**Hand-over after the customer visit: foldable camera quadcopter**

The customer makes plastic and electromechanical components for toy and appliance brands. It now wants a product of its own: a foldable camera quadcopter for beginners. It plans 100,000 a year and would rather fill its own presses than buy in small hardware.

What the shops and the customer ask for:

- **Carrying:** folded, with the battery in, it must fit a carry case of 165 x 110 x 90 mm inside. Folding is by hand, without tools.
- **Mass:** below 250 g ready to fly, the limit of the lightest class.
- **Flight:** 15 minutes of hovering on one charge. It holds its place indoors, where there is no satellite signal.
- **Picture:** one live picture to a phone by Wi-Fi. The remote tilts the view from level to straight down. The shops want a face with three lenses and two headlights; only one lens need work, and the box will say so.
- **Battery:** the user changes it without tools and cannot fit it upside down. A spare must charge outside the craft, from any 5 V USB-C charger, in under 3 hours.
- **Stopping:** a press on the craft, or a command from the 2.4 GHz remote, cuts power to the rotors within half a second. The press must work even if the software hangs.
- **Use:** indoors and in calm, dry air, flown and charged at 0 to 40 °C. Beginners will hit walls, so blades must give way and be replaceable with a small screwdriver.
- **Cost:** 25 US dollars at the factory gate, without remote and packing.

The customer has moulding, stamping, die casting, machining, plating, printing, circuit board assembly and a toolroom. Its suppliers cover springs, rubber, castings, motors, cells, cameras, bearings and fasteners.

# The design

## What hovering and folding demand

I plan on 165 g, or 1.62 N, so each rotor carries 0.40 N in hover. For control I want twice that, about 0.8 N a rotor, still to be tested. At an arm length of 70 mm this bends each arm root with 0.8 × 70 = 56 N mm. The pieces as drawn come to 188 g, and I allow 7 g for wires and the parts on the boards. At 195 g a rotor carries 0.48 N, so 0.8 N is 1.7 times the hover thrust, short of the twice I want. That takes 0.96 N, and so lighter pieces or stronger motors and controllers.

A 2,200 mAh cell holds 2.2 × 3.7 = 8.1 Wh. If 80 % is used in 15 minutes, hovering may take 26 W, or 7 A. If 165 g takes that much, 195 g takes 26 × (195 / 165)^1.5 = 33 W, or 9 A, and the charge lasts 12 minutes.

The case is the harder limit. Open, the rotors stand 175 mm apart across and 141 mm fore and aft, so the arms must lie along the body.

| Choice | Option | At the brief's limits | Verdict |
|---|---|---|---|
| Arms | fixed | 197 x 163 mm over the motor cups alone | too big for the case |
| | upright hinges | folded front cup (39 to 52 mm up) meets the rear arm's root (36 to 50 mm), centrelines 9 mm apart | they collide |
| | hinges leaning 10° | front motors rise 19 mm, rear ones drop 19 mm | chosen |
| Rotors | 76 mm | hover power at 165 g goes as 1/diameter: 39 W, 10 minutes | too short |
| | 115 mm | 26 W at 165 g | chosen |
| Supply | two cells in series | 8.4 V when full, so a 5 V port needs a step-up charger and balancing | costs more |
| | one cell | step-down charger, but 16 A at full power | chosen |
| Tilt servo | in a cheek beside the camera | cheek 5.6 mm thick, servo 6.2 mm | does not fit |
| | inside the head | turns with the camera | chosen |
| Arm catches | steel springs and balls | four more bought sets a craft | the customer would rather mould than buy |
| | fins moulded in the lower shell | no extra part | chosen |

## Arms that pass each other

One beam serves all four corners, as it is symmetrical. The lean and the hand sit in four different yokes at its root, which saves beam moulds. Each yoke turns on two hollow journals, 6.2 mm across, held in sockets of the two shells. The journals' middles lie 10.8 mm apart, so thrust loads each with 56 / 10.8 = 5 N.

A ridge on the yoke presses one flank of a groove in the fin and holds the open arm on its stop. Because the front hinge leans, thrust tries to fold the arm: 0.8 × 70 × sin 10° × sin 27° = 4.4 N mm. Motor reaction adds up to 9 N mm. The catch should hold about 180 N mm, an estimate that depends on friction.

The legs fold as well. Left down, the lowered rear legs would make the folded craft about 100 mm high.

## Rotors, motors and blades

Each rotor is a direct-drive 1503 outrunner. It needs 5 mN m in hover and 9 mN m at 12,000 rpm, which is 11.3 W from a 15 W motor. At 4,000 rpm a volt it gives 2.4 mN m an ampere, so the peak takes 3.8 A plus the no-load current, too near the controllers' 4 A cut-off; and 12,000 rpm leaves only 0.7 V of the cell's 3.7 V for losses. Winding and cut-off must be reworked from measured losses. Two flanged 2 x 5 x 2.5 mm bearings sit in one reamed bore; a shim and a clip take the thrust.

Each rotor has two hinged blades. They can swing back in a collision and lie along the arm for packing. At 12,000 rpm a 0.6 g blade with its mass centre 27 mm out pulls 26 N, which keeps it straight. One screw frees it.

## Camera head under the nose

The head tilts through 90° between two cheeks. Even a 10 g head with its mass centre at its face, 9.5 mm off the axis, needs only 0.9 mN m; the servo gives 15. Its spline is held still by one cheek cap. The other cap is hollow and passes the servo and camera leads. Two dummy lenses complete the face. A second small camera in the belly watches the floor for holding position.

## Battery, boards and stopping

The battery slides in from the tail. Its charger is inside the case, so a spare charges alone. Chamfered lower edges match two wedges at the mouth, which refuse it upside down. The cell gives 10 × 2.2 = 22 A against the 16 A needed.

The main board floats between soft washers on a deck above the battery. The top button opens the drive switch by wire, whatever the processor does. The remote's stop command drops a power latch, which also cuts the rotors off. Three wires from each motor run through beam and upper journal to the board. Video, servo and lights plug in.

## Materials and processes

At this volume moulds pay for themselves. Most ABS walls are 1.0 to 1.2 mm, with 0.5 to 1° of draft.

| Pieces | Material | Process and what it asks |
|---|---|---|
| Shells, bezel, button, deck, trim, belly cover | ABS | moulded; screw wells along the draw |
| Beams, yokes, wire covers, legs | ABS | moulded; slides for cross holes and gaps |
| Camera bracket, caps, head halves | ABS | moulded |
| Battery case | ABS | moulded, ultrasonically welded |
| Blades | PP | moulded, two hands |
| Motor base | PA6-GF30 | moulded, bore reamed in one pass |
| Spoked top | PA6-GF30 | moulded round the shaft |
| Motor ring | mild steel S235 | turned, nickel plated |
| Motor shaft | stainless steel 420 | cut on a header, grooved, hardened, ground |
| Headlight lenses; dummy lenses | PC; acrylic | moulded, glued |
| Main, light and charge boards | FR4 | etched and reflowed |

Bought: stators and magnets, bearings, servo, cameras, Wi-Fi board, cell, connector, switch, soft washers, foam pad, hot melt, shims, pins, clips and screws.

## Building and repairing it

1. Build each arm: motor into the cup, wires laid, cover and motor screws, then yoke, leg and pin.
2. Fit the battery plug, light board, video board and camera to the lower shell.
3. Stand the four arms in their sockets and lay in the deck.
4. Solder the motor and battery wires, screw down the board and plug in the rest.
5. Add button, nose and top shell; six screws from below close the body.
6. Fit the belly cover, blades and battery.

Blades and belly cover come off from outside. Changing an arm means opening the shells and unsoldering three wires.

## Check against the brief

| Target | Verdict |
|---|---|
| 100,000 a year | processes suit it; line rate to be tested |
| Case 165 x 110 x 90 mm | met as drawn: about 146 x 95 x 79 mm; to be checked again with the bigger battery case |
| Folding by hand, no tools | met on the estimate, 180 / 70 = 2.6 N at the motor; catch forces to be tested |
| Below 250 g | met: about 195 g, and at least 195 + 37 × 0.6 / 2.2 = 205 g with the larger cell; arms and battery case are heavier than the 165 g plan allowed |
| 15 minutes | missed: about 12 on 80 % of the charge at 195 g; the cell must grow before release, to 33 × 0.25 / 0.8 / 3.7 = 2.8 Ah and more for its own added mass; the capacity has to be worked out from the hover power measured on a finished craft, and it costs a bigger battery case and lower shell, a longer charge and some of the thrust kept for control |
| Holding place indoors | to be tested |
| Live picture; level to straight down | tilt met, 0 to 90°; Wi-Fi link to be tested |
| Three lenses, two headlights | met |
| Battery change, one way up | met: a thumb latch frees it; upside down, the lid overlaps the wedges by 1.7 mm and can lift only 0.3 mm |
| Charge under 3 h, outside the craft | 2.2 Ah / 1.2 A = 1.8 h plus the final taper, and at least 2.8 / 1.2 = 2.3 h plus taper with the larger cell; to be tested, and to be worked out for chargers below 1.2 A |
| Power cut in 0.5 s | wired switch and power latch provided; times to be tested |
| 0 to 40 °C | to be tested; charging pauses when the cell passes 43 °C, which may happen on hot days, so the thermistor lowers the charger's current evenly, from 1.2 A at 41 °C in the cell to nothing at 43 °C; whether 3 h still holds at 40 °C, which takes at least 2.2 / 3 = 0.73 A on average, or 2.8 / 3 = 0.93 A with the larger cell, has to be tested; at 0.93 A the cell may be only about 1.5 °C warmer than the room, so its heating must be worked out first |
| Blades give way, one screw each | one screw: met; blades are free to swing back 127°, but collisions to be tested |
| 25 dollars | not costed, all pieces to be priced before release; one cell, one beam for four corners and moulded catches serve it |

The weak spots stay open. Mass eats directly into flight time. Hinge play may let a motor move about 0.7 mm up and down; if hovering suffers, the socket faces must close up. The catches of arms and legs rely on plastic friction, which varies, and on bent springs that creep, so their teeth must be tuned after ageing trials. The motors are unsealed, so grit can enter; the cups need a screen if dust trials stop them. The model does not yet have the larger cell; it still has the 2,200 mAh one.

design.py (build123d, millimetres) builds the pieces and their assembly, and ends with product, the parts list, where each made piece names the folder of its shop programs. Its other words: bodies: what moves as one, the first standing still; joins: how the copies of a body hold; joints: a tree, each at 0 in the pose drawn; stops: copies that meet at the end of a range; followers: pushed along until they touch; cables: drawn only; order: each copy with the way it comes from, and how far; show: about six seconds of the product at work; limbs: a latch, tab or flap that bends as part of its piece; yearly: how many are made in a year; spec: the ratings, loads, sizes and flows of such a product; drives: what moves each axis; tools: tool points with their payload; balances: it walks, flies, swims or balances. Part 1 of 3:

FILE: design.py
"""Folding camera quadcopter. The nose points to -y, so the craft's left side is +x."""

import functools
import math

from build123d import *


# Mouldings and screws
WALL = 1.2
THIN = 1.0
CANOPY = 1.1  # the top shell's wall
DRAFT = 1
FIT, RUN, BOND = 0.1, 0.2, 0.06  # play of a seat, a running fit and a glued seat
SCREW, PILOT, CLEAR, BOSS, WELL = 1.7, 1.35, 2.0, 3.8, 3.6
SMALL_SCREW, SMALL_PILOT, SMALL_CLEAR, SMALL_BOSS, SMALL_WELL = 1.4, 1.1, 1.6, 3.2, 3.0
FILLED_PILOT = 1.2  # for the small screw in glass-filled nylon
BEND = 3.3

# Body: the shells meet at SPLIT
SPLIT = 47.5
WAIST, CROWN, BEVEL = 19, 1.1, (1.2, 1.8)
SPINE = [(-76, 50.6, 17), (-68, 54.7, 17.1), (-56, 59.4, 17.3), (-43, 62.8, 17.4), (-22, 66, 17.5), (7, 67.2, 17.2), (35, 66, 16.5), (60, 63.2, 15.8)]  # y, top, half width
SHOULDER = [(-76, 21.2, 49.6, 44.4), (-68, 23, 52.2, 43.4), (-56, 26, 56, 41.8), (-43, 28.6, 59.2, 40.6), (-28, 29, 61.2, 40.6), (-12, 28, 62.4, 40.6)]  # y, x and z of its edge, underside
SHOULDER_ROOT, SHOULDER_STEP, CHINE = 17.6, 0.5, 2
SHOULDER_PLAN = [(32, -80), (32, -25.5), (17, -14)]
SEAM, NOSE, NOSE_HALF = (-68, -60.5), (-73, -65.5), 27  # arcs: y in the middle and at NOSE_HALF
NOSE_ARCH = [(8.5, 45.8), (14.5, 42)]
HIP_PLAN = [(17, 21.5), (28.8, 30), (29.4, 43.5), (26, 51.5), (17.5, 57.5)]
HIP_EDGE, HIP_PITCH, HIP_TOP, HIP_BEVEL, HIP_FLOOR = (29.4, 56.5), 21, 61.4, 1.4, 35.6
TAIL = HIP_PLAN[-1][1]
TAIL_PLAN = [(24, -80), (24, 50), (15, 57), (6, 58)]
FLANK_PLAN, FLANK_RISE, FLANK_LAND = [(15, -17), (23, -3), (23, 14), (15, 27)], 5.5, 0.6
KEEL, KEEL_FRONT, KEEL_FLOOR = 18.2, -48, 31.1
CHIN, CHIN_FRONT, CHIN_FLOOR = 17.4, -62.5, 38.6
SCOOP_PLAN, SCOOP_FLOOR, SCOOP_SLOPE, SCOOP_STEPS = [(13.8, -70), (8.2, -45.5)], 57.6, 6, [(2.4, 0.3), (7, 4)]  # steps: height, flare
SHELL_SCREWS = [(21, -54.5), (10.5, -39), (20.1, 48.8)]  # a driver reaches them all with the camera fitted
NOSE_PEG, NOSE_PIN = (5, -64.6), 1.3  # above the camera, pegs hold the shells and the bezel's tab in line
SHELL_POSTS = [NOSE_PEG, *SHELL_SCREWS]
SHELL_BOSS, SPIGOT, EYE = 4.4, 3.6, 6.0
BUTTON_Y, BUTTON, BUTTON_TOP, BUTTON_SEAT, BUTTON_TRAVEL = 7.5, 10.6, 67.2, 64.6, 0.25
TRIM_Y, TRIM_FLOOR, TRIM_HALF, TRIM_SEAT = (34.5, 46.5), 62, 17, 63.4
TRIM_EYE_AT, TRIM_EYE, TRIM_EYE_TOP = (13.4, 46.8), 7.6, 67.2
TRIM_FRAME_Y, TRIM_FRAME, TRIM_FRAME_TOP = 38.3, (7.2, 6.4), 65.6
LAMP_AT, LAMP, LENS_DEPTH, LAMP_BOARD_Y, LAMP_BOARD, LAMP_PADS = (17.4, 48.3), (11, 5.6), 2.6, -59.6, (40, 6.4, 1.0), 0.9
LAMP_STOP = 4  # the length of the rib at each end of the light board
FACE_PANEL, FACE_DEPTH, LAMP_FRAME = [(8.6, 46.8), (12.6, 45.1), (17, 45.1), (17, 51.3), (8.6, 50.9)], 0.4, 0.5
BELLY_Y, BELLY_HALF, BELLY_FLOOR = (-45, 30), 15, 25
BELLY_SCREWS, BELLY_SEAT = [(9.5, -33), (9.5, 24)], 26.5
VENTS, VENT_PITCH, VENT_Y = 7, 2.8, (-24, 6)
FLOOR_WAY = (0, -40, 9, 9)  # x, y, width, length

PACK_HALF, PACK_Y, PACK_Z, PACK_SPLIT, PACK_CAP = 16, (-25, 63), (32.4, 47.2), 41.7, 17.6
PACK_KEY, PACK_LEAN = 2.4, 0.5  # chamfer of the lower edges, and lean of the lid's sides
DIRECTOR, FLASH_TRAP = (0.6, 0.1, 0.34), 0.2  # the weld's energy director as moulded: foot, tip, height; the relief of the rim that it stands on
TROUGH, TROUGH_DRAFT, GUIDE_PLAY, GUIDE_Y, KEY_Y, RAIL_X = 16.75, 0.7, 0.05, (-17, 47), (52, 56), 11
CELL, CELL_Y, PROTECTION = (29.5, 63.5, 11.5), 14.5, (25, 3.5, 8)  # at its largest, with the protection board on its front end
LATCH_Y, LATCH_WIDTH, LATCH_LIFT, LATCH_STOP, THUMB_Y = (44, 61), 16, 7, 2, 58.2
BARB_Y, BARB, BARB_WIDTH = (51.5, 55), 1.1, 8
CHARGER, CHARGER_AT, PEG_X, PEG = (28, 15, 1.0), (54.3, 37.3), 11.5, 1.8
USB, CHARGE_PADS, CHARGE_LAMP = (9.4, 3.6), [(11, 49.6), (-10, 49.6), (-12, 49.6)], (-8.8, 2)  # the lamps' window: x, width
BLADES, BLADE_PITCH, CONTACT, CONTACT_Z, FUNNEL = 6, 2.5, (0.4, 3.6), 38.7, 0.4
SOCKET, PLUG_LENGTH, PLUG_FLANGE, FLANGE_Y = (16, 4.5, 6), 6, 22, (-3, -1.8)

BOARD, BOARD_Y, BOARD_Z, BOARD_CORNER = (32, 60, 1.0), -2, 51.9, 1.5
BOARD_SCREWS, WASHER, BOARD_POST, SQUEEZE = [(12.4, -10), (12.4, 6)], (5, 3, 0.6), 3, 0.1
BOARD_TOP, WASHER_Z = BOARD_Z + BOARD[2], BOARD_Z - WASHER[2] + SQUEEZE
POST_END = BOARD_TOP + WASHER[2] - SQUEEZE
WIRE_LANE, RISER_Y, MOTOR_WIRE, RELIEF = 16.6, -36.6, 0.8, (2.8, 1.2)
POWER_AT, PHASE_AT, PAD_PITCH, AERIAL_AT = (2.6, -29.6), {-1: (9.7, -29.8), 1: (9.7, 25.8)}, 3.6, (0, 26)
SOCKETS_AT, SOCKET_HEIGHT = {"lights": (0, -24.8), "servo": (0, -19.4), "video": (0, -14)}, 4.3
DECK_HALF, DECK_Y, DECK_EAR = 16.4, (-31.5, 56), (17.5, 7)
DECK_WINDOW, DECK_WINDOWS = (19, 19), (14, 23.5)  # the middle one's y, and their pitch
SWITCH, SWITCH_BODY, SWITCH_STEM, SWITCH_PADS = 6, 3.5, (3.5, 9.5), (8, 4.5)
BUTTON_SLEEVE = (3.9, 2.5)  # bore, and how far it reaches over the switch's stem
BUTTON_PAD, BUTTON_GAP = (3, 1.5), 1  # foam between the button and the switch takes up the tolerances of shells, deck and board
VIDEO, VIDEO_Y, VIDEO_Z, VIDEO_SCREWS = (24, 34, 0.8), -9, 27.2, [(-9.5, -22.5), (9.5, 5)]
MODULE, BARREL, FLOW_Y, NEST = (8, 4.2), (4.8, 1.5), 16, 1.5

# Arms: X runs from the pivot to the motor, and z = 0 is the rim of the motor cup
PIVOT, SWEEP, REACH = (25, 38.5), 27, 70
FRONT, REAR = -1, 1
CUP_TOP = {FRONT: 52, REAR: 47}
FOLD, LEAN, LEAN_WAY = 108.5, 10, -27  # the leaning hinges lift the front motors and drop the rear ones
CUP, CUP_DEPTH, MOTOR_SEAT = 22, 13, -4.2
BEAM, BEAM_TOP, BEAM_BOTTOM, CHANNEL_END = (13.4, 12.2), -0.4, -8.6, REACH - 8.3
KNUCKLE_X, KNUCKLE = 24.3, 14.2
NECK_X, NECK, NECK_WALL, NECK_Z, NECK_TAPER = 4, 9, 2.5, (-5, -2), 6  # at its tip; it deepens toward the knuckle
SHOULDER_X = 10.6  # from here the neck has the beam's full depth, and butts on the yoke
CROSS_X, BAND_X, RIB = (32, 46), 54, (0.7, 0.35)
COVER_SCREW_X, COVER_TUBE, HOOK, HOOK_BARB, HOOK_X, HOOK_Z = 54, 4.5, 0.8, 0.52, 79.6, -7.4
TONGUE, TONGUE_TOP, TONGUE_BEVEL, CHEEK_BOTTOM, YOKE_WELL = 15.6, 2.6, 1.1, -10.8, 1
HUB, HUB_Z, HUB_FACE, YOKE_SPLIT = 12.2, -4, 4.3, -2.2
HUB_PLAY = 0.02  # at each greased face of the hub; the lower socket springs where the shells close tighter
ROOT_STEP, ROOT_WALL, ROOT_FULL = 6, 9.3, (5, 10.6)
JOURNAL, JOURNAL_HEIGHT, JOURNAL_CONE, JOURNAL_BORE, SOCKET_BOSS = 6.2, 2.2, 11, 3.2, 8.6
DETENT_FLANK, DETENT_GROOVE = 57, (1.4, 0.6)  # the slope of flanks that lock; the fin's groove: floor, depth
TOOTH, TOOTH_Z, TOOTH_DRAFT, TOOTH_DEPTH, TOOTH_PRELOAD = 0.8, (-2.5, 1), 4, 0.55, 0.3  # the ridge that holds an arm open
TOOTH_LEAD = 0.25  # it stands so far toward its flank, which takes up the play of the journals and the stop
PIP, PIP_TIP, PIP_FLANK, PIP_DEPTH, PIP_PRELOAD = 3, 1.2, 40, 0.35, 0.2  # the cone that holds it folded
FIN, FIN_Z, FIN_FACE, FIN_SWING, SLIT, WING_DROP = 12, (-11.8, 1), 18, 5.5, 1, 7.4  # heights from the yoke's parting
HINGE_WALL, STOP_X = 17.9, 11
PAD_REACH = {FRONT: 14, REAR: 9}
BRACES = [((23, -41.8), (10.5, -40.6), 54), ((10.5, -39), (18, -2), 58.5), ((25, -41.5), (21, -54.5), 54), ((24.5, 41.5), (20.1, 48.8), 49.4), ((22.6, 41), (13.4, 46.8), 57)]  # ribs round the upper sockets and past the arm slots: from, to, lower edge
STOP_STRUT = ((28.3, -49.2), SHELL_SCREWS[0])  # in both shells, from the wall that stops an open front arm
SLOT_REACH, CEILING = {FRONT: 26, REAR: 16.8}, {FRONT: (55.4, 15), REAR: (50.2, 0)}  # arm slots; ceiling: height at the pivot, slope
LEG_TOP, LEG_FOOT, LEG_CORNER, FOOT_BEVEL, LEG_SLOT = (10.4, 13), (8, 9), 0.25, 1.2, (2.4, 13, 21)
KNEE, LUG, LUG_FRONT, PIN, EYE_Y, LEG_FOLD = 3.2, 3.6, 2.6, (1.5, 12), 4.1, 90  # the legs' hinges, up in the cup's shade
PIN_X, PIN_Z, PIN_SEAT, PIN_EYE = LEG_TOP[0] / 2 - KNEE, -CUP_DEPTH - KNEE, PIN[0] - 0.02, PIN[0] + 0.15
FINGER, FINGER_X, FINGER_SLOPE, FINGER_SWING = (6.2, 13), -5.5, 4, 5  # a spring in the leg's back wall: width, length, inner face at the pin
NOTCH, NOTCH_Z, NOTCH_FLANKS = 0.7, (-0.4, 0.5), (35, 50)  # across the finger: depth, floor, and the flanks that hold the leg folded and down
LUG_TOOTH, LUG_ROOTS, LUG_DEPTHS, LUG_PRELOAD = 0.6, (-0.1, -0.7), (0.4, 0.65), 0.3  # the lug's teeth: tip, and how deep their flanks start and end in the notch, folded and down

# Motors, on the arms' z
RING, RING_BORE, RING_LIP, RING_Z, LIP_Z, RING_BEVEL, EDGE_BREAK = 20.6, 19, 17.6, (0.4, 5.4), 4.6, 0.8, 0.2
STATOR, STACK_Z, TUBE, SLOTS, POLES, AIR_GAP = 15, (0.6, 3.6), 7, 9, 12, 0.25
BASE, MOUNT_CIRCLE, MOUNT_ANGLES, BEARING_TOP = 15.2, 12, (45, 135, 225, 315), 3.7
BEARING, BEARING_FLANGE, BEARING_SEAT = (2, 5, 2.5), (6.2, 0.6), 4.98  # MF52ZZ, pressed into one reamed bore
TUBE_TOP = BEARING_TOP - BEARING_FLANGE[1]
SHAFT_Z, GROOVE, CLIP = (-5.8, 6.6), (1.5, 0.45), (4, 0.4)  # DIN 6799 1.5
SHIM = (3, 0.3)  # chosen from 0.1 to 0.5 thick to set the end float
CLIP_SEAT = MOTOR_SEAT - SHIM[1]
GROOVES_Z = (CLIP_SEAT, sum(SHAFT_Z) - CLIP_SEAT + GROOVE[1])  # alike at both ends: one takes the clip, one keys the spoked top
SPOKES, SPOKE, SPOKE_Z = 6, 1.3, 4.4
POST_X, POST, BLADE_SEAT, POST_TOP = 4.5, 3, 6.6, 9.4
BLADE_HUB, BLADE_TOP, BLADE_Z, BLADE_LAND, BLADE_WELL = 6.8, 11, 8.6, 0.5, 4.4
BLADE_SWING, BLADE_SPLAY = (-125, 127), (7, 4)  # until a blade meets its mate; how far the stowed rear blades turn from the body
BLADE = [(2.4, 2.1, -2.1, 8, 2.2), (5, 3.3, -3.1, 17, 1.9), (9, 5.3, -5.1, 22, 1.5), (15, 6.7, -7.4, 21, 1.3), (23, 7, -8.6, 18, 1.2),
         (32, 6.4, -8.1, 15, 1.1), (42, 5.4, -6.2, 12, 1.05), (50, 4.4, -4.3, 10, 1), (53, 3.5, -3, 10, 0.9)]  # x, leading and trailing edge, pitch, thickness

# Camera, about its tilt axis
TILT_AT, TILT = (0, -66, 25), 90
HEAD, HEAD_Z, HEAD_Y, HEAD_CORNER = 21, (-12.2, 10.3), (-9.5, 8.5), 3
BROW_Z, BROW, PANEL, FACE_WALL, LENS_SEAT = -1, 0.9, 0.6, 1.6, 0.6
UPPER_LENS, LOWER_LENS_Z, LENS, DOME = (4.6, 4.8), -5.6, 4.6, (2.6, 1.5)
HEAD_SCREWS, COLLAR, TRUNNION, TRUNNION_BORE = (6, 6), 10, 6, 4
CHEEK, CHEEK_X, CAP, CAP_X = 16.8, (11.4, 17), 13.4, 19
CHEEK_ARM = [(-2.5, 4), (5, -3.5), (14.5, 8), (14.5, 13.6), (4, 13.6)]
BRACKET_SCREWS, BRACKET_PLATE, CABLE_WAY, CABLE_SLOT_ANGLE = (6, 11), 1.4, (-13.8, 9, 3.8, 6.6), 50  # the way passes a JST SH plug, 5 x 2.8, beside the other lead
SERVO_X, SERVO, SERVO_TOP, SPLINE = (-6, 8.2), (6.2, 13.5), 3.2, (3, 3, 1.1)  # spline: diameter, length, flat
SPLINE_END, CHEEK_FLOOR = SERVO_X[1] + SPLINE[1], CHEEK_X[0] + 1.3

CORNERS = [(FRONT, 1), (FRONT, -1), (REAR, 1), (REAR, -1)]
ROTOR_ANGLES = [58, 131, 123, 53]


def tan(degrees):
    return math.tan(math.radians(degrees))


def both_sides(half):
    """A plan outline from its +x half."""
    return [*half, *[(-x, y) for x, y in reversed(half)]]


def pairs(places):
    return [(side * x, y) for x, y in places for side in (1, -1)]


def inset(points, by):
    """An anticlockwise outline with every side moved inward."""
    corners, moved = [Vector(*p) for p in points], []
    for before, corner, after in zip(corners[-1:] + corners, corners, corners[1:] + corners[:1]):
        a, b = (Vector(0, 0, 1).cross(side.normalized()) for side in (corner - before, after - corner))
        moved.append(tuple(corner + (a + b) * (by / (1 + a.dot(b))))[:2])
    return moved


def box_plan(x0, x1, y0, y1):
    return [(x0, y0), (x1, y0), (x1, y1), (x0, y1)]


def octagon(x0, x1, y0, y1, corner):
    return [(x0 + corner, y0), (x1 - corner, y0), (x1, y0 + corner), (x1, y1 - corner), (x1 - corner, y1), (x0 + corner, y1), (x0, y1 - corner), (x0, y0 + corner)]


def tiers(points, levels, plane=Plane.XY):
    """A faceted solid through one outline at several levels (height, inset)."""
    rings = [[(x, y, z) for x, y in inset(points, by)] for z, by in levels]
    sides = [(low[k - 1], low[k], high[k], high[k - 1]) for low, high in zip(rings, rings[1:]) for k in range(len(points))]
    return plane * Solid(Shell([Face(Wire.make_polygon(corners)) for corners in (rings[0], *sides, rings[-1])]))


def prism(points, z0, z1, draft=DRAFT, plane=Plane.XY):
    """The outline at z0, narrowing toward z1."""
    return tiers(points, [(z0, 0), (z1, abs(z1 - z0) * tan(draft))], plane)


def lofted(rows):
    """A faceted solid through outlines at several heights (height, outline)."""
    return Solid.make_loft([Wire.make_polygon([(x, y, z) for x, y in plan]) for z, plan in rows], ruled=True)


def peg(x, y, d, z0, z1, draft=DRAFT / 2, plane=Plane.XY):
    """A round boss or core pin of diameter d at z0, narrowing toward z1."""
    foot, height = Plane((x, y, z0), x_dir=(1, 0, 0), z_dir=(0, 0, z1 - z0)), abs(z1 - z0)
    return plane * (Solid.make_cone(d / 2, d / 2 - height * tan(draft), height, foot) if draft else Solid.make_cylinder(d / 2, height, foot))


def mirrored(solid):
    return [solid, solid.mirror(Plane.YZ)]


# Places of the arms and their hinges


def arm_place(end, side):
    heading = end * SWEEP if side > 0 else 180 - end * SWEEP
    return Location((side * PIVOT[0], end * PIVOT[1], CUP_TOP[end]), (0, 0, heading))


def hand(end, side):
    """1 if the arm folds anticlockwise. The rotor on it turns the other way."""
    return -end * side


def hinge_plane(end, turn=1):
    """In the arm's coordinates: through the middle of the hub, square to the leaning hinge axis."""
    axis = Vector(-end * tan(LEAN), 0, 1).rotate(Axis.Z, turn * LEAN_WAY)
    return Plane((0, 0, HUB_Z), x_dir=Vector(0, 1, 0).cross(axis), z_dir=axis)


def hinge_in_body(end, side=1):
    return Plane(arm_place(end, side) * hinge_plane(end, hand(end, side)).location)


def folded(end):
    """The place of a left arm when it is folded."""
    hinge = hinge_plane(end, hand(end, 1)).location
    return arm_place(end, 1) * hinge * Rot(Z=hand(end, 1) * FOLD) * hinge.inverse()


def beside_hinge(end, points):
    """A plan outline given as (outward, toward the waist) from a left pivot."""
    return [(PIVOT[0] + out, end * (PIVOT[1] - along)) for out, along in points][::-end]


# The skin. Each body can be had w smaller all round: w = WALL gives the room inside.


def spine_top(y):
    rows = [(a, b) for a, b in zip(SPINE, SPINE[1:]) if b[0] >= y]
    (y0, z0, _), (y1, z1, _) = rows[0]
    return z0 + (z1 - z0) * (y - y0) / (y1 - y0)


@functools.cache
def spine(w):
    sections = []
    for y, top, half in SPINE:
        edge, top = (half - 0.5 * w, y, top - CROWN - 1.03 * w), top - 1.05 * w
        right = [edge, (half + BEVEL[0] - w, y, edge[2] - BEVEL[1] + 0.7 * w), (WAIST - w, y, SPLIT - 1.5)]
        left = [(-x, y, z) for x, y, z in reversed(right)]
        sections.append(Wire([Edge.make_three_point_arc(left[-1], (0, y, top), edge), *Wire.make_polygon(right + left, close=False).edges()]))
    return Solid.make_loft(sections) & prism(inset(both_sides(TAIL_PLAN), w + 1), SPLIT - 3, 70, 4)


@functools.cache
def shoulder(w):
    sections = []
    for y, x, z, under in SHOULDER:
        root = spine_top(y) - CROWN - SHOULDER_STEP
        root += (root - z) / (x - SHOULDER_ROOT) * 2
        side = x + BEVEL[0] - w
        right = [(side - CHINE + 0.7 * w, under + w), (side, under + CHINE + 0.5 * w), (side + 0.25, max(SPLIT - 0.4, under + CHINE + 1)),
                 (side, max(z - BEVEL[1] - 0.4 * w, SPLIT + 0.2)), (x - 0.6 * w, z - 0.9 * w), (SHOULDER_ROOT - 2, root - 1.12 * w)]
        sections.append(Wire.make_polygon([(px, y, pz) for px, pz in both_sides(right)]))
    plan = inset(both_sides(SHOULDER_PLAN), w)
    return Solid.make_loft(sections) & tiers(plan, [(SPLIT - 12, 0.4), (SPLIT, 0), (SPLIT + 24, 0.8)])


@functools.cache
def hips(w):
    plan = inset(both_sides(HIP_PLAN), w)
    with BuildPart() as part:
        add(prism(plan, SPLIT, HIP_TOP - w, 2))
        for side in (1, -1):
            slope = Plane((side * HIP_EDGE[0], 0, HIP_EDGE[1]), z_dir=(side * tan(HIP_PITCH), 0, 1))
            split(bisect_by=slope.offset(-w), keep=Keep.BOTTOM)
        roofs = part.faces().filter_by(lambda f: 0.5 < f.normal_at().Z < 0.99)
        chamfer([e for f in roofs for e in f.edges() if e.center().Z < HIP_TOP - w - 0.1], HIP_BEVEL - 0.5 * w)
        add(tiers(plan, [(SPLIT, 0), (HIP_FLOOR + CHINE + 0.4 * w, 0.3), (HIP_FLOOR + w, CHINE - 0.5 * w)]))
    return part.part


@functools.cache
def flanks(w):
    reach = FLANK_RISE - 0.3 * w
    levels = [(SPLIT - FLANK_LAND - reach - 1.5, reach + 1.5), (SPLIT - FLANK_LAND + 0.3 * w, 0), (SPLIT + FLANK_LAND - 0.3 * w, 0), (SPLIT + FLANK_LAND + reach, reach + 1.5)]
    return tiers(inset(both_sides(FLANK_PLAN), 1.15 * w), levels)


def keel(w):
    plan = box_plan(-KEEL + w, KEEL - w, KEEL_FRONT + w, TAIL - 0.6)
    return tiers(plan, [(SPLIT, 0), (KEEL_FLOOR + 1, 0.2), (KEEL_FLOOR + w, 1)] if not w else [(SPLIT + 1, 0), (KEEL_FLOOR + w, 0.2)])


def trough(w):
    """The room in the keel, open at the tail for the battery."""
    return prism(box_plan(-TROUGH - WALL + w, TROUGH + WALL - w, KEEL_FRONT + w, TAIL + 1), SPLIT + 1, KEEL_FLOOR + w, TROUGH_DRAFT)


def chin(w):
    return prism(box_plan(-CHIN + w, CHIN - w, CHIN_FRONT + w, KEEL_FRONT + 4), SPLIT - 1, CHIN_FLOOR + w, 2)


def nose_arch(w):
    """The lift in the middle of the nose's underside."""
    (top_x, top_z), (foot_x, foot_z) = NOSE_ARCH
    outline = inset(both_sides([(foot_x + 3, foot_z - 2), (top_x, top_z)]), -w)
    return prism(outline, -CHIN_FRONT + 0.4 - w, 80, -DRAFT, Plane.XZ)


def ahead_of(arc, back=0.0, draft=0.0):
    """All that lies ahead of an arc across the nose, moved back by so much."""
    middle, corner = arc
    radius = (NOSE_HALF**2 + (corner - middle) ** 2) / (2 * (corner - middle))
    drum = [peg(0, middle + radius, 2 * (radius - back), SPLIT, SPLIT + way * 30, draft) for way in (1, -1)] if draft else [peg(0, middle + radius, 2 * (radius - back), SPLIT - 30, SPLIT + 30, 0)]
    return prism(box_plan(-36, 36, -90, -50), SPLIT - 25, SPLIT + 25, 0).cut(*drum)


def scoop(w):
    floor = Plane((0, 0, SCOOP_FLOOR - SCOOP_PLAN[1][1] * tan(SCOOP_SLOPE)), x_dir=(1, 0, 0), z_dir=(0, -tan(SCOOP_SLOPE), 1))
    (front_x, front_y), (back_x, back_y) = [(x, floor.to_local_coords(Vector(0, y, SCOOP_FLOOR)).Y) for x, y in SCOOP_PLAN]
    plan = inset(both_sides([(front_x, front_y), (back_x + 0.3, back_y - 1.2), (back_x - 1, back_y)]), -w)
    return tiers(plan, [(-w, 0), *[(height - 0.4 * w, -flare) for height, flare in SCOOP_STEPS]], floor)


@functools.cache
def trim_recess(w):
    with BuildPart() as part:
        add(prism(inset(box_plan(-WAIST - 1, WAIST + 1, *TRIM_Y), -w), TRIM_FLOOR - w, 72, -2))
        add([peg(x, y, TRIM_EYE + 0.3 + 2 * w, TRIM_FLOOR - w, 72, -2) for x, y in pairs([TRIM_EYE_AT])])
    return part.part


@functools.cache
def upper_body(w):
    with BuildPart() as part:
        add([spine(w), shoulder(w), hips(w), flanks(w)])
        add([scoop(w), trim_recess(w)], mode=Mode.SUBTRACT)
    return part.part


@functools.cache
def lower_body(w):
    """The outside of the lower shell, or its rooms with the walls of the battery trough left standing."""
    with BuildPart() as part:
        add([shoulder(w), hips(w), flanks(w)])
        add(nose_arch(w), mode=Mode.SUBTRACT)
        if w:
            add(mirrored(prism(box_plan(14, HINGE_WALL + 0.2 - WALL + w, -PIVOT[1] - FIN / 2 - SLIT / 2, TAIL + 2), KEEL_FLOOR, SPLIT + 6, DRAFT / 2)), mode=Mode.SUBTRACT)
            add(trough(w))
        else:
            add(keel(w))
        add(chin(w))
    return part.part


def yoke_corners(by=0.0):
    """For a yoke that folds toward +Y: where each flank leaves the hub, and where it reaches full width."""
    for x, way in zip(ROOT_FULL, (1, -1)):
        corner, hub = Vector(x, way * (TONGUE / 2 - by)), HUB / 2 - by
        yield corner.normalized().rotate(Axis.Z, way * math.degrees(math.acos(hub / corner.length))) * hub, corner


def yoke_plan(by):
    (inner_foot, inner), (outer_foot, outer) = yoke_corners(by)
    tip = [Vector(KNUCKLE_X, outer.Y), Vector(KNUCKLE_X + inner.Y, 0), Vector(KNUCKLE_X, inner.Y)]
    return Wire([Edge.make_three_point_arc(inner_foot, (by - HUB / 2, 0), outer_foot), Edge.make_line(outer_foot, outer), Edge.make_line(outer, tip[0]),
                 Edge.make_three_point_arc(*tip), Edge.make_line(tip[2], inner), Edge.make_line(inner, inner_foot)])


def slot_plan(end, inner):
    """What a left arm sweeps, as far in as x = inner. The first side is the stop of the open arm."""
    _, (foot, corner) = yoke_corners()
    stop = [tuple((foot + (corner - foot) * share).rotate(Axis.Z, -SWEEP) - Vector(0, 0.03))[:2] for share in (0, 2)]
    return beside_hinge(end, [*stop, (stop[1][0], SLOT_REACH[end]), (inner - PIVOT[0], SLOT_REACH[end]), (inner - PIVOT[0], -4)])


def upper_slot(end):
    cutter = tiers(slot_plan(end, WAIST + 0.3), [(SPLIT - 2, -0.1), (SPLIT + 20, 0.1)])
    height, slope = CEILING[end]
    return cutter.split(Plane((0, end * PIVOT[1], height), z_dir=(0, -tan(slope), 1)), keep=Keep.BOTTOM)


def wing_floor(end):
    return CUP_TOP[end] + HUB_Z - WING_DROP


def fin_root(end):
    return CUP_TOP[end] + YOKE_SPLIT + FIN_Z[0]


def lower_slot(end):
    """Open above the floor that carries the socket, and right through beyond it."""
    middle, plan = CUP_TOP[end] + YOKE_SPLIT, slot_plan(end, KEEL - FIT)
    levels = lambda z: [(SPLIT + 3, (middle - SPLIT - 3) * tan(DRAFT / 2)), (z, (middle - z) * tan(DRAFT / 2))]
    socket = beside_hinge(end, [(-10, -14), (5.2, -14), (5.2, 1.6), (2, 4.2), (-10, 1.2)])
    (x, y, _), top = hinge_in_body(end).offset(-HUB_FACE - 0.5).origin, wing_floor(end) + WALL + 0.1
    floor = prism(socket, KEEL_FLOOR - 2, top, 0) + peg(x, y, SOCKET_BOSS + 0.3, top, KEEL_FLOOR - 2, 0)
    return tiers(plan, levels(KEEL_FLOOR - 1)) - floor


def socket_boss(end, way):
    """The boss round a left journal, up to the hub's face; way is 1 above the hub."""
    hinge = hinge_in_body(end)
    face = hinge.offset(way * (HUB_FACE + HUB_PLAY))
    x, y, z = hinge.offset(way * (HUB_FACE + 0.5)).origin
    return peg(x, y, SOCKET_BOSS, z - 2 * way, z + 16 * way, -DRAFT / 2).split(face, keep=Keep.TOP if way > 0 else Keep.BOTTOM)


def socket_hole(end, way):
    hinge = hinge_in_body(end)
    return peg(0, 0, JOURNAL + 2 * FIT + 2 * tan(JOURNAL_CONE), way * (HUB_FACE - 1), way * (HUB_FACE + (JOURNAL_HEIGHT + 0.2 if way > 0 else 5)), JOURNAL_CONE, hinge)


def brace(start, end, z, way=1):
    """A rib from its free edge z, up or down into the wall."""
    run = Vector(end) - Vector(start)
    return Location(start, (0, 0, math.degrees(math.atan2(run.Y, run.X)))) * prism(box_plan(0, run.length, -THIN / 2, THIN / 2), z, z + 20 * way, -DRAFT / 2)


def above(z):
    return prism(box_plan(-110, 110, -110, 110), z, z + 80, 0)


# Body pieces


def make_top_shell():
    with BuildPart() as shell:
        add(upper_body(0) - upper_body(CANOPY))
        add(above(SPLIT), mode=Mode.INTERSECT)
        add([ahead_of(SEAM, FIT / 2, DRAFT), *mirrored(upper_slot(FRONT)), *mirrored(upper_slot(REAR))], mode=Mode.SUBTRACT)

        # bosses for the shell screws, the journals, the deck trim and the button
        bosses = [peg(x, y, SHELL_BOSS, SPLIT + WALL, 70, -DRAFT) for x, y in pairs(SHELL_POSTS)]
        bosses += [*mirrored(socket_boss(FRONT, 1)), *mirrored(socket_boss(REAR, 1)), *[rib for row in (*BRACES, (*STOP_STRUT, SPLIT + WALL)) for rib in mirrored(brace(*row))]]
        bosses += [peg(x, y, BOSS, TRIM_FLOOR - 5, 70, -DRAFT / 2) for x, y in pairs([TRIM_EYE_AT])]
        bosses += [peg(0, BUTTON_Y, BUTTON + 2.6, BUTTON_SEAT, 70, -DRAFT)]
        bosses += mirrored(prism(box_plan(9.6, 10.6, LAMP_BOARD_Y - 2, LAMP_BOARD_Y + 1), LAMP_AT[1] + LAMP_BOARD[1] / 2 + FIT, 70, -DRAFT / 2))
        bosses += [rib for _, y in BOARD_SCREWS for rib in mirrored(brace((DECK_HALF + RUN, y), (WAIST + 4, y), SPLIT + WALL))]  # they press the deck's ears onto the trough's walls
        add([boss & upper_body(WALL / 3) for boss in bosses] + mirrored(socket_boss(FRONT, 1) & upper_slot(FRONT)))
        add([peg(x, y, SPIGOT, SPLIT + WALL, SPLIT + WALL / 2, 0) for x, y in pairs(SHELL_POSTS)])
        add([peg(0, BUTTON_Y + side * (BUTTON / 2 + 0.9), 1.2, BUTTON_SEAT + 0.5, BUTTON_SEAT - 1.6, 0) for side in (1, -1)])

        # sockets, each with a slot for the motor wires
        for end in (FRONT, REAR):
            x, y, z = hinge_in_body(end).offset(HUB_FACE + JOURNAL_HEIGHT).origin
            way = [peg(x, y, JOURNAL_BORE + 0.8, z - 3, 70), prism(box_plan(x - 7, x, y - 1.5, y + 1.5), z - 4, 70, DRAFT / 2)]
            add([*mirrored(socket_hole(end, 1)), *[half for cutter in way for half in mirrored(cutter & upper_body(CANOPY - FIT / 2))]], mode=Mode.SUBTRACT)

        add([peg(x, y, PILOT, SPLIT, SPLIT + depth, 0.6) for (x, y), depth in zip(pairs(SHELL_SCREWS), (7, 7, 11, 11, 8, 8))], mode=Mode.SUBTRACT)
        add(mirrored(peg(*NOSE_PEG, NOSE_PIN + RUN, SPLIT, SPLIT + 6.5, 0.6)), mode=Mode.SUBTRACT)
        add([peg(x, y, PILOT, TRIM_FLOOR + 1, TRIM_FLOOR - 6, 0) for x, y in pairs([TRIM_EYE_AT])], mode=Mode.SUBTRACT)
        add([peg(0, BUTTON_Y, BUTTON + 3 * FIT, BUTTON_SEAT - 0.01, 70, 0), peg(0, BUTTON_Y, BUTTON + 0.2, BUTTON_TOP - 0.7, BUTTON_TOP + 1, -40)], mode=Mode.SUBTRACT)
    return shell.part


def fin_pocket(end):
    """The room round a left detent fin, which frees it from the trough's wall and from the floor that carries the socket."""
    y, half = end * PIVOT[1], FIN / 2 + SLIT
    return prism(box_plan(TROUGH - 1, FIN_FACE + FIT + SLIT, y - half, y + half), fin_root(end), SPLIT + 6, -DRAFT / 2)


def fin_sill(end):
    """Thickens the wall under a left fin's root."""
    y, half = end * PIVOT[1], FIN / 2 + SLIT / 2
    return prism(box_plan(TROUGH + 0.2, FIN_FACE + 0.8, y - half, y + half), fin_root(end), fin_root(end) - 1.6, 2 * DRAFT)


def fin(end):
    """A left spring fin with its groove. It is drawn as moulded: fitted, the yoke's tooth bends it in by TOOTH_PRELOAD."""
    y, z, (floor, depth) = end * PIVOT[1], CUP_TOP[end] + YOKE_SPLIT, DETENT_GROOVE
    inner = TROUGH - (SPLIT + 1 - fin_root(end)) * tan(TROUGH_DRAFT)
    blade = prism(box_plan(inner, FIN_FACE - FIN_Z[0] * tan(DRAFT / 2), y - FIN / 2, y + FIN / 2), fin_root(end), z + FIN_Z[1], DRAFT / 2)
    x, flare = FIN_FACE - depth, floor / 2 + 1 / tan(DETENT_FLANK)
    return blade - prism([(x, y - floor / 2), (x + 1, y - flare), (x + 1, y + flare), (x, y + floor / 2)], z + TOOTH_Z[0] - 1, z + 2 * FIN_Z[1], -DRAFT / 2)


def socket_pad(end):
    """Solid under the hub, from a left socket to the wall of the stop and the nearest shell screw."""
    inner = HINGE_WALL + 1.1 - PIVOT[0]
    pad = prism(beside_hinge(end, [(inner, 1), (inner, -PAD_REACH[end]), (6, -PAD_REACH[end]), (4, 0)]), wing_floor(end) + 0.4, SPLIT, DRAFT / 2)
    return pad.split(hinge_in_body(end).offset(-HUB_FACE - 3 * FIT), keep=Keep.BOTTOM) & (shoulder(0) if end == FRONT else hips(0))


def detent_tip(end, depth, preload, along):
    """The tip of a tooth or pip in a left fin's groove, so far along toward the waist."""
    return Vector(FIN_FACE - depth - preload, end * (PIVOT[1] - along), CUP_TOP[end] + YOKE_SPLIT)


def pack_guides():
    """Left ribs that centre the battery before its contacts meet, and a wedge at the mouth that refuses it upside down."""
    floor = KEEL_FLOOR + WALL
    x = PACK_HALF + GUIDE_PLAY - (PACK_SPLIT - floor) * tan(DRAFT / 2)
    ribs = [prism([(x, y), (TROUGH + 0.4, y), (TROUGH + 0.4, y + 5), (x, y + 1.2)], floor - 0.3, PACK_SPLIT, DRAFT / 2) for y in GUIDE_Y]
    slope = Plane((PACK_HALF + RUN, 0, PACK_Z[0] + PACK_KEY), z_dir=(-1, 0, 1))
    return [*ribs, prism(box_plan(PACK_HALF - 2 * PACK_KEY, TROUGH + 0.4, *KEY_Y), floor - 0.3, PACK_SPLIT).split(slope, keep=Keep.BOTTOM)]


def fold_stop(end):
    """A rib on the keel that the folded cheek lands on."""
    x, y, z = (folded(end) * Pos(STOP_X, hand(end, 1) * (TONGUE / 2 - 0.1), CHEEK_BOTTOM + 1)).position
    return prism(box_plan(TROUGH + 0.6, x - 0.12, y - 1, y + 1), z + 1.6, KEEL_FLOOR + 1)


def make_lower_shell():
    floor = KEEL_FLOOR + WALL
    with BuildPart() as shell:
        add(lower_body(0) - lower_body(WALL))
        add([above(SPLIT), ahead_of(SEAM, FIT / 2, DRAFT), *mirrored(lower_slot(FRONT)), *mirrored(lower_slot(REAR))], mode=Mode.SUBTRACT)

        # screw bosses, the ribs that hold the light board, and two that stiffen the chin
        bosses = [peg(x, y, WELL + 2, SPLIT, KEEL_FLOOR + 1, -DRAFT / 2) for x, y in pairs(SHELL_POSTS)]
        bosses += [peg(x, TILT_AT[1] + y, BOSS, CHIN_FLOOR + 5, KEEL_FLOOR, -DRAFT / 2) for x, y in pairs([BRACKET_SCREWS])]
        bosses += mirrored(prism(box_plan(9.5, 10.7, CHIN_FRONT, LAMP_BOARD_Y + 1.6), SPLIT, KEEL_FLOOR, -DRAFT / 2))
        x, y = LAMP_BOARD[0] / 2 + RUN, LAMP_BOARD_Y - LAMP_BOARD[2] - RUN
        bosses += mirrored(prism(box_plan(x, x + THIN, y, y + LAMP_STOP), SPLIT, KEEL_FLOOR, -DRAFT / 2))
        bosses += [rib for ends in (SHELL_SCREWS[:2], STOP_STRUT) for rib in mirrored(brace(*ends, SPLIT - THIN, -1))]
        add([boss & lower_skin(WALL / 3) for boss in bosses])
        add([peg(x, y, SPIGOT, SPLIT, SPLIT + WALL / 2, 0) for x, y in pairs(SHELL_POSTS)])
        add(mirrored(peg(*NOSE_PEG, NOSE_PIN, SPLIT + WALL / 2, SPLIT + 3, 3 * DRAFT)))
        add(prism(box_plan(-15, 15, LAMP_BOARD_Y - LAMP_BOARD[2] - FIT / 2, LAMP_BOARD_Y + FIT / 2), LAMP_AT[1] - LAMP_BOARD[1] / 2, SPLIT + 1, 0), mode=Mode.SUBTRACT)

        # detent fins, stops and sockets of the four hinges
        for end in (FRONT, REAR):
            add([*mirrored(fold_stop(end)), *mirrored(socket_pad(end)), *mirrored(socket_boss(end, -1) & above(wing_floor(end)))])
            add([*mirrored(fin_pocket(end)), *mirrored(socket_hole(end, -1))], mode=Mode.SUBTRACT)
            add([*mirrored(fin(end)), *mirrored(fin_sill(end))])

        # guides of the battery and its plug, and bosses for the belly cover and the video board
        front, back = (PACK_Y[0] + y for y in FLANGE_Y)
        add([half for guide in pack_guides() for half in mirrored(guide)])
        add(mirrored(prism(box_plan(PLUG_FLANGE / 2 - 1.6, PLUG_FLANGE / 2 + 1.4, front - 2, back + 1.4), floor - 0.5, SPLIT, DRAFT / 2)))
        add(prism(box_plan(-PLUG_FLANGE / 2 - FIT, PLUG_FLANGE / 2 + FIT, front - FIT / 2, back + FIT / 2), floor, SPLIT + 1, -DRAFT / 2), mode=Mode.SUBTRACT)
        add([peg(x, y, BOSS, KEEL_FLOOR + 0.5, BELLY_SEAT + THIN) for x, y in pairs(BELLY_SCREWS)])
        add([peg(x, y, SMALL_BOSS, KEEL_FLOOR + 0.5, VIDEO_Z + VIDEO[2]) for x, y in VIDEO_SCREWS])

        holes = [peg(x, y, WELL, SPLIT - WALL, KEEL_FLOOR - 1, -DRAFT / 2) for x, y in pairs(SHELL_SCREWS)]
        holes += [peg(x, y, CLEAR, SPLIT - 2, SPLIT + 2, 0) for x, y in pairs(SHELL_SCREWS)]
        holes += [peg(x, y, PILOT, BELLY_SEAT, floor + 1, 0) for x, y in pairs(BELLY_SCREWS)]
        holes += [peg(x, y, SMALL_PILOT, BELLY_SEAT, floor + 1, 0) for x, y in VIDEO_SCREWS]
        holes += [peg(x, TILT_AT[1] + y, PILOT, CHIN_FLOOR - 1, SPLIT, 0) for x, y in pairs([BRACKET_SCREWS])]
        add(holes, mode=Mode.SUBTRACT)

        # cable ways, and the hole that the battery's latch catches in
        with BuildSketch(Plane.XY.offset(KEEL_FLOOR - 1)):
            with Locations(FLOOR_WAY[:2]):
                RectangleRounded(*FLOOR_WAY[2:], 2)
            with Locations((0, sum(BARB_Y) / 2)):
                Rectangle(BARB_WIDTH + 1, BARB_Y[1] - BARB_Y[0] + 2 * FIT)
        extrude(amount=WALL + 2, mode=Mode.SUBTRACT)
        with BuildSketch(Plane.XY.offset(CHIN_FLOOR - 1)):
            with Locations((CABLE_WAY[0], TILT_AT[1] + CABLE_WAY[1])):
                RectangleRounded(*CABLE_WAY[2:], 0.8)
        extrude(amount=WALL + 2, mode=Mode.SUBTRACT)
    return shell.part


@functools.cache
def lower_skin(w):
    """The lower body as one lump, without the battery trough's room behind the shoulders."""
    with BuildPart() as part:
        add([shoulder(w), hips(w)])
        add(nose_arch(w), mode=Mode.SUBTRACT)
        add([keel(w), chin(w)])
        add(prism(box_plan(-TROUGH - w, TROUGH + w, PACK_Y[0], TAIL + 2), KEEL_FLOOR, SPLIT + 2, 0), mode=Mode.SUBTRACT)
    return part.part


@functools.cache
def nose_body(w):
    with BuildPart() as part:
        add([spine(w), shoulder(w)])
        add([nose_arch(w), ahead_of(NOSE, w), prism(box_plan(-40, 40, SEAM[1] + 3, 70), 30, 75, 0)], mode=Mode.SUBTRACT)
    return part.part


def lamp_window(x, grow, y0, y1, draft=0):
    with BuildPart() as part:
        with BuildSketch(Plane.XZ.offset(-y0)):
            with Locations((x, LAMP_AT[1])):
                RectangleRounded(LAMP[0] + 2 * grow, LAMP[1] + 2 * grow, 2.4 + grow)
        extrude(amount=y0 - y1, taper=draft)
    return part.part


def make_nose_bezel():
    with BuildPart() as bezel:
        add(nose_body(0) - nose_body(WALL + 0.3))
        add(ahead_of(SEAM, 0), mode=Mode.INTERSECT)

        # a sunk panel takes in both headlights and follows the arch, which leaves a rim all round the face
        panel = prism(both_sides(FACE_PANEL), 60, 80, 0, Plane.XZ).fuse(*[lamp_window(side * LAMP_AT[0], LAMP_FRAME, -60, -80) for side in (1, -1)])
        add(panel & ahead_of(NOSE, FACE_DEPTH), mode=Mode.SUBTRACT)

        # a tab that the shells clamp, on the nose pegs
        x, y = NOSE_PEG
        add(prism(box_plan(-x - EYE / 2, x + EYE / 2, SPLIT, SPLIT + WALL), -NOSE[0], -y - EYE / 2 + FIT, DRAFT / 2, Plane.XZ) - ahead_of(NOSE, 0.8))
        add(prism(box_plan(-x - EYE / 2, x + EYE / 2, NOSE[0], y), SPLIT - 0.8, SPLIT + 0.4, 0) & ahead_of(SEAM) - ahead_of(NOSE, 0.8))
        add(mirrored(peg(x, y, SPIGOT + FIT, SPLIT - 0.1, SPLIT + 2, 0)), mode=Mode.SUBTRACT)
        add([lamp_window(side * LAMP_AT[0], 0, -63.5, -80) for side in (1, -1)], mode=Mode.SUBTRACT)
    return bezel.part


def make_headlight_lens():
    """For the left side; turned over, it fits the right."""
    x = LAMP_AT[0]
    with BuildPart() as lens:
        add(lamp_window(x, -BOND / 2, -60, -80))
        add(ahead_of(NOSE, 0.15), mode=Mode.SUBTRACT)
        add(ahead_of(NOSE, LENS_DEPTH), mode=Mode.INTERSECT)
        add(lamp_window(x, -THIN, -60, -80) - ahead_of(NOSE, 0.15 + WALL), mode=Mode.SUBTRACT)
    return lens.part


def make_deck_trim():
    top = TRIM_FLOOR + THIN
    with BuildPart() as trim:
        add(prism(box_plan(-TRIM_HALF, TRIM_HALF, TRIM_Y[0] + FIT, TRIM_Y[1] - FIT), TRIM_FLOOR, top))
        add([peg(x, y, TRIM_EYE, TRIM_FLOOR, TRIM_EYE_TOP - 0.4, DRAFT) for x, y in pairs([TRIM_EYE_AT])])
        add([peg(x, y, TRIM_EYE - 0.3, TRIM_EYE_TOP - 0.4, TRIM_EYE_TOP, 40) for x, y in pairs([TRIM_EYE_AT])])
        for x, y in pairs([TRIM_EYE_AT]):
            add([peg(x, y, TRIM_EYE - 2.4, TRIM_EYE_TOP, TRIM_EYE_TOP - 1, 15), peg(x, y, WELL, TRIM_SEAT, TRIM_EYE_TOP, -DRAFT), peg(x, y, CLEAR, TRIM_FLOOR, top + 1, 0)], mode=Mode.SUBTRACT)
        with BuildSketch(Plane.XY.offset(top - 0.2)):
            with Locations(*pairs([(TRIM_EYE_AT[0] - 0.2, TRIM_FRAME_Y)])):
                RectangleRounded(*TRIM_FRAME, 1.4)
        extrude(amount=TRIM_FRAME_TOP - top + 0.2)
        with BuildSketch(Plane.XY.offset(TRIM_FRAME_TOP)):
            with Locations(*pairs([(TRIM_EYE_AT[0] - 0.2, TRIM_FRAME_Y)])):
                RectangleRounded(TRIM_FRAME[0] - 2.2, TRIM_FRAME[1] - 2.2, 0.8)
        extrude(amount=top + 0.4 - TRIM_FRAME_TOP, mode=Mode.SUBTRACT)
    return trim.part

def make_power_button():
    foot = BOARD_TOP + SWITCH_STEM[1] + BUTTON_GAP - BUTTON_SEAT
    top = BUTTON_TOP - BUTTON_SEAT - 0.1
    with BuildPart() as button:
        with BuildSketch(Plane.XY.offset(-THIN)):
            Circle(BUTTON / 2 + 1.2)
            with Locations((0, BUTTON / 2 + 0.9), (0, -BUTTON / 2 - 0.9)):
                Circle(0.75, mode=Mode.SUBTRACT)  # keyed on two pegs
        extrude(amount=THIN)
        add(peg(0, 0, BUTTON, 0, top, DRAFT))
        chamfer(button.edges().group_by(Axis.Z)[-1], 0.3)
        add(peg(0, 0, BUTTON - 2.2, -THIN, top - WALL, DRAFT), mode=Mode.SUBTRACT)
        add(peg(0, 0, BUTTON_SLEEVE[0] + 2 * THIN + FIT, top - WALL, foot - BUTTON_GAP - BUTTON_SLEEVE[1]))  # it stands on the switch while the top shell goes on
        add(peg(0, 0, BUTTON_SLEEVE[0], foot - BUTTON_GAP - BUTTON_SLEEVE[1], top - WALL), mode=Mode.SUBTRACT)
        add(peg(0, 0, 2, top - WALL, foot))
        with BuildSketch(Plane.XY.offset(top)):
            Circle(3.5)
            Circle(2.7, mode=Mode.SUBTRACT)
            with Locations((0, 3)):
                Rectangle(2.6, 3, mode=Mode.SUBTRACT)
            with Locations((0, 2)):
                SlotOverall(4, 0.8, rotation=90)
        extrude(amount=-0.25, mode=Mode.SUBTRACT)
    return button.part


def make_board_deck():
    # the roof of the battery tunnel, which carries the main board
    top, (front, rear) = SPLIT + WALL, SHELL_SCREWS[1:]
    with BuildPart() as deck:
        with BuildSketch(Plane.XY.offset(SPLIT)):
            with Locations((0, sum(DECK_Y) / 2)):
                RectangleRounded(2 * DECK_HALF, DECK_Y[1] - DECK_Y[0], 2)
            with Locations(*pairs([(front[0], front[1] + 4)])):
                SlotOverall(EYE + 8, EYE, rotation=90)
            with Locations((0, rear[1])):
                SlotCenterToCenter(2 * rear[0], EYE)
            with Locations(*[(0, y) for _, y in BOARD_SCREWS]):  # beside each post, an ear is clamped between the shells
                RectangleRounded(2 * DECK_EAR[0], DECK_EAR[1], 0.8)
            with Locations(*pairs([front])):
                Circle((SPIGOT + FIT) / 2, mode=Mode.SUBTRACT)
            with Locations(*pairs([rear])):  # the far eyes are slots, for the shrinkage of deck and shells
                SlotCenterToCenter(2 * RUN, SPIGOT + FIT, rotation=90, mode=Mode.SUBTRACT)
            with Locations((0, POWER_AT[1] - 2.5)):
                RectangleRounded(11, 11, 2, mode=Mode.SUBTRACT)
            with Locations((0, DECK_WINDOWS[0])):
                with GridLocations(0, DECK_WINDOWS[1], 1, 3):
                    RectangleRounded(*DECK_WINDOW, 3, mode=Mode.SUBTRACT)
        extrude(amount=WALL)
        add(mirrored(prism(box_plan(RAIL_X - THIN / 2, RAIL_X + THIN / 2, DECK_Y[0] + 2, DECK_Y[1] - 4), top, top + 1.4)))

        # rails with a lead-in hold the battery down
        rail = [(PACK_Y[0], PACK_Z[1] + GUIDE_PLAY), (DECK_Y[1] - 3, PACK_Z[1] + GUIDE_PLAY), (DECK_Y[1] - 0.5, SPLIT), (PACK_Y[0], SPLIT)]
        add(mirrored(prism(rail, RAIL_X - THIN / 2, RAIL_X + THIN / 2, 0, Plane.YZ)))

        # the screws tighten on posts that pass through the board, which floats between squeezed washers
        add([peg(x, y, WASHER[0], top, WASHER_Z) for x, y in pairs(BOARD_SCREWS)])
        add([peg(x, y, BOARD_POST, WASHER_Z, POST_END, 0) for x, y in pairs(BOARD_SCREWS)])
        add([peg(x, y, SMALL_PILOT, SPLIT, POST_END, 0) for x, y in pairs(BOARD_SCREWS)], mode=Mode.SUBTRACT)
    return deck.part


def belly_body(w):
    plan = inset(octagon(-BELLY_HALF, BELLY_HALF, *BELLY_Y, 3), w)
    return tiers(plan, [(KEEL_FLOOR + w, 0), (BELLY_FLOOR + 1.2 + 0.4 * w, 0.3), (BELLY_FLOOR + w, 1.5 - 0.6 * w)])


def make_belly_cover():
    # a vented pan over the video board and the flow camera
    floor = BELLY_FLOOR + THIN
    with BuildPart() as cover:
        add(belly_body(0) - belly_body(THIN))
        add([peg(x, y, WELL + 2.2, floor - 0.2, BELLY_SEAT + THIN + 0.8) for x, y in pairs(BELLY_SCREWS)])
        for x, y in pairs(BELLY_SCREWS):
            add([peg(x, y, WELL, BELLY_SEAT, BELLY_FLOOR - 1, -DRAFT), peg(x, y, CLEAR, BELLY_FLOOR, KEEL_FLOOR, 0), peg(x, y, BOSS + FIT, BELLY_SEAT + THIN, KEEL_FLOOR, 0)], mode=Mode.SUBTRACT)
        with BuildSketch(Plane.XY.offset(floor)):  # nest of the flow camera
            with Locations((0, FLOW_Y)):
                Rectangle(MODULE[0] + 2.5, MODULE[0] + 2.5)
                Rectangle(MODULE[0] + FIT, MODULE[0] + FIT, mode=Mode.SUBTRACT)
        extrude(amount=2)
        with BuildSketch(Plane.XY.offset(BELLY_FLOOR)):
            with Locations((0, sum(VENT_Y) / 2)):
                with GridLocations(VENT_PITCH, 0, VENTS, 1):
                    SlotOverall(VENT_Y[1] - VENT_Y[0], 1.3, rotation=90)
            with Locations((0, FLOW_Y)):
                Circle(BARREL[0] / 2 + FIT)
        extrude(amount=THIN, mode=Mode.SUBTRACT)
    return cover.part


# Arms


@functools.cache
def channel(w):
    """The beam, or the wire channel in it."""
    top, bottom = BEAM_TOP - w, BEAM_BOTTOM - 6 * bool(w)
    grow = (BEAM_BOTTOM - bottom) * tan(DRAFT) - w
    plan = [(KNUCKLE_X, -BEAM[0] / 2 - grow), (CHANNEL_END, -BEAM[1] / 2 - grow), (CHANNEL_END, BEAM[1] / 2 + grow), (KNUCKLE_X, BEAM[0] / 2 + grow)]
    levels = [(bottom, 0), (top, (top - bottom) * tan(DRAFT))] if w else [(bottom, 0), (top - 0.5, 0.14), (top, 0.6)]
    return tiers(plan, levels) + peg(KNUCKLE_X, 0, KNUCKLE + 2 * grow, bottom, top, DRAFT)


def neck(play, x1):
    """The beam's neck or, with play, its socket in the yoke."""
    x0, (bottom, top), half = NECK_X - 2 * play, NECK_Z, NECK / 2 + play
    flare = (x1 - x0) * tan(DRAFT / 2) * bool(play)
    rows = [(x0, box_plan(-half, half, bottom - play, top + play)), (x1, box_plan(-half - flare, half + flare, bottom - play - (x1 - x0) * tan(NECK_TAPER), top + play + flare))]
    return Solid.make_loft([Wire.make_polygon([(x, y, z) for y, z in plan]) for x, plan in rows], ruled=True)


def neck_channel():
    return prism(box_plan(NECK_X - 1, KNUCKLE_X - 3, -NECK / 2 + NECK_WALL, NECK / 2 - NECK_WALL), BEAM_BOTTOM - 1, NECK_Z[1] - THIN)


def neck_room():
    """Hollows the neck behind its shoulder."""
    return prism(box_plan(SHOULDER_X + WALL, KNUCKLE_X - 4, -NECK / 2 + WALL, NECK / 2 - WALL), BEAM_BOTTOM - 1, BEAM_TOP - WALL)


def hook_window():
    """The cover's hook shows in a small window of a sunk panel."""
    outside = REACH + CUP / 2
    window = prism(box_plan(-1.15, 1.15, HOOK_Z, HOOK_Z + 1.6), outside - 2, outside, 0, Plane.YZ)
    return window + prism(box_plan(-2.4, 2.4, -CUP_DEPTH - 1, HOOK_Z + 3), outside - 0.2, outside + 30, -DRAFT, Plane.YZ)


def mount_holes():
    """The motor's screws, about its axis."""
    return [tuple(Vector(MOUNT_CIRCLE / 2, 0).rotate(Axis.Z, angle))[:2] for angle in MOUNT_ANGLES]


def make_arm_beam():
    cover, floor = BEAM_BOTTOM + WALL, MOTOR_SEAT - WALL
    with BuildPart() as arm:
        add(channel(0))
        add([peg(REACH, 0, CUP, BEAM_BOTTOM, 0, DRAFT), peg(REACH, 0, CUP, BEAM_BOTTOM, -CUP_DEPTH, DRAFT)])
        add(neck(0, SHOULDER_X + 1) & prism(box_plan(NECK_X, KNUCKLE_X, -NECK / 2, NECK / 2), NECK_Z[0] - 2, NECK_Z[1]))
        add(prism(box_plan(SHOULDER_X, KNUCKLE_X - 4, -NECK / 2 - RUN, NECK / 2 + RUN), BEAM_BOTTOM, BEAM_TOP, DRAFT / 2))

        # crossed ribs on top, and a band that runs over it and down both sides
        add(prism(box_plan(BAND_X - RIB[0] / 2, BAND_X + RIB[0] / 2, -BEAM[1] / 2 - RIB[1], BEAM[1] / 2 + RIB[1]), BEAM_BOTTOM, BEAM_TOP - 0.5, DRAFT / 2))
        with BuildSketch(Plane.XY.offset(BEAM_TOP)):
            for side in (1, -1):
                SlotCenterPoint((sum(CROSS_X) / 2 + 0.5, 0), (CROSS_X[1], side * (BEAM[1] / 2 - 0.9)), RIB[0])
            with Locations((BAND_X, 0)):
                Rectangle(RIB[0], BEAM[1] - 1.4)
            with Locations((BAND_X + 1.6, 0)):
                RectangleRounded(3.6, 5.4, 0.8)
                RectangleRounded(3.6 - 2 * RIB[0], 5.4 - 2 * RIB[0], 0.3, mode=Mode.SUBTRACT)
        extrude(amount=RIB[1])

        # the rooms above and below the motor's seat, and the wire channel
        rooms = [peg(REACH, 0, CUP - 2.4, 0, MOTOR_SEAT + 0.3, DRAFT), peg(REACH, 0, BASE + FIT, 0, MOTOR_SEAT, 0), peg(REACH, 0, CUP - 2.2, -CUP_DEPTH, floor, DRAFT)]
        add([*rooms, channel(WALL), neck_channel(), neck_room()], mode=Mode.SUBTRACT)
        add([peg(x, 0, BOSS, BEAM_TOP - 0.5, cover) for x in (KNUCKLE_X, COVER_SCREW_X)])
        add(peg(KNUCKLE_X, 0, KNUCKLE - WALL, BEAM_TOP - THIN, NECK_Z[1] - THIN / 2, 0))  # a thicker roof over the boss that takes a knock
        add([peg(x, 0, PILOT, cover, BEAM_TOP - THIN, 0) for x in (KNUCKLE_X, COVER_SCREW_X)], mode=Mode.SUBTRACT)
        with BuildSketch(Plane.XY.offset(floor)):
            with Locations((REACH, 0)):
                Circle(CLIP[0] / 2 + 0.8)
                with Locations(*mount_holes()):
                    Circle(SMALL_CLEAR / 2)
        extrude(amount=WALL, mode=Mode.SUBTRACT)

        add(hook_window(), mode=Mode.SUBTRACT)
    return arm.part


def leg_place(end):
    """A leg's pin on its arm. All legs fold toward the tail of the folded craft, so the rear ones fold inward."""
    return Location((REACH, 0, PIN_Z), (0, 0, 0 if end == FRONT else 180)) * Pos(PIN_X)


def notch_flank(side, depth):
    """About the pin: the point so deep on the lower (0) or upper (1) flank of the finger's notch."""
    return FINGER_X - depth, NOTCH_Z[side] + (2 * side - 1) * (NOTCH - depth) / tan(NOTCH_FLANKS[side])


def lug_tooth(side):
    """As the leg sees it: the root and tip of a tooth's working flank, which bends the finger out by LUG_PRELOAD, and the far end of its tip."""
    root, tip = (Vector(notch_flank(side, depth)) - Vector(LUG_PRELOAD, 0) for depth in (LUG_ROOTS[side], LUG_DEPTHS[side]))
    return [root, tip, tip - Vector(0, (2 * side - 1) * LUG_TOOTH)]


def leg_lug():
    """About the pin: the lug, with a steep tooth that holds the leg down and a gentle one that holds it folded. Its front is the folded leg's stop."""
    down, up = lug_tooth(1), [corner.rotate(Axis.Z, LEG_FOLD) for corner in reversed(lug_tooth(0))]
    outline = [(LUG_FRONT, KNEE), (down[0].X + FIT, KNEE), *down, down[2] + Vector(2, -1.6), (-2, -2.8), up[0] + Vector(-1, 1), *up, (up[2].X + FIT, -2), (LUG_FRONT - 0.05, -0.6)]
    with BuildPart() as lug:
        with BuildSketch(Plane.XZ):
            Polygon(*outline, align=None)
        extrude(amount=LUG, both=True)
        add(prism(box_plan(-10, 10, -LUG / 2, LUG / 2), KNEE, -10, DRAFT / 2), mode=Mode.INTERSECT)
        add(peg(0, 0, PIN_SEAT, -LUG, LUG, 0, Plane.XZ), mode=Mode.SUBTRACT)
    return lug.part


def tooth_window():
    """About the pin: through the cover, above the steep tooth."""
    root, tip, _ = lug_tooth(1)
    return prism(box_plan(tip.X - FIT, root.X + FIT, -LUG / 2 - FIT / 2, LUG / 2 + FIT / 2), tip.Y, KNEE + 2 * WALL, -DRAFT / 2)
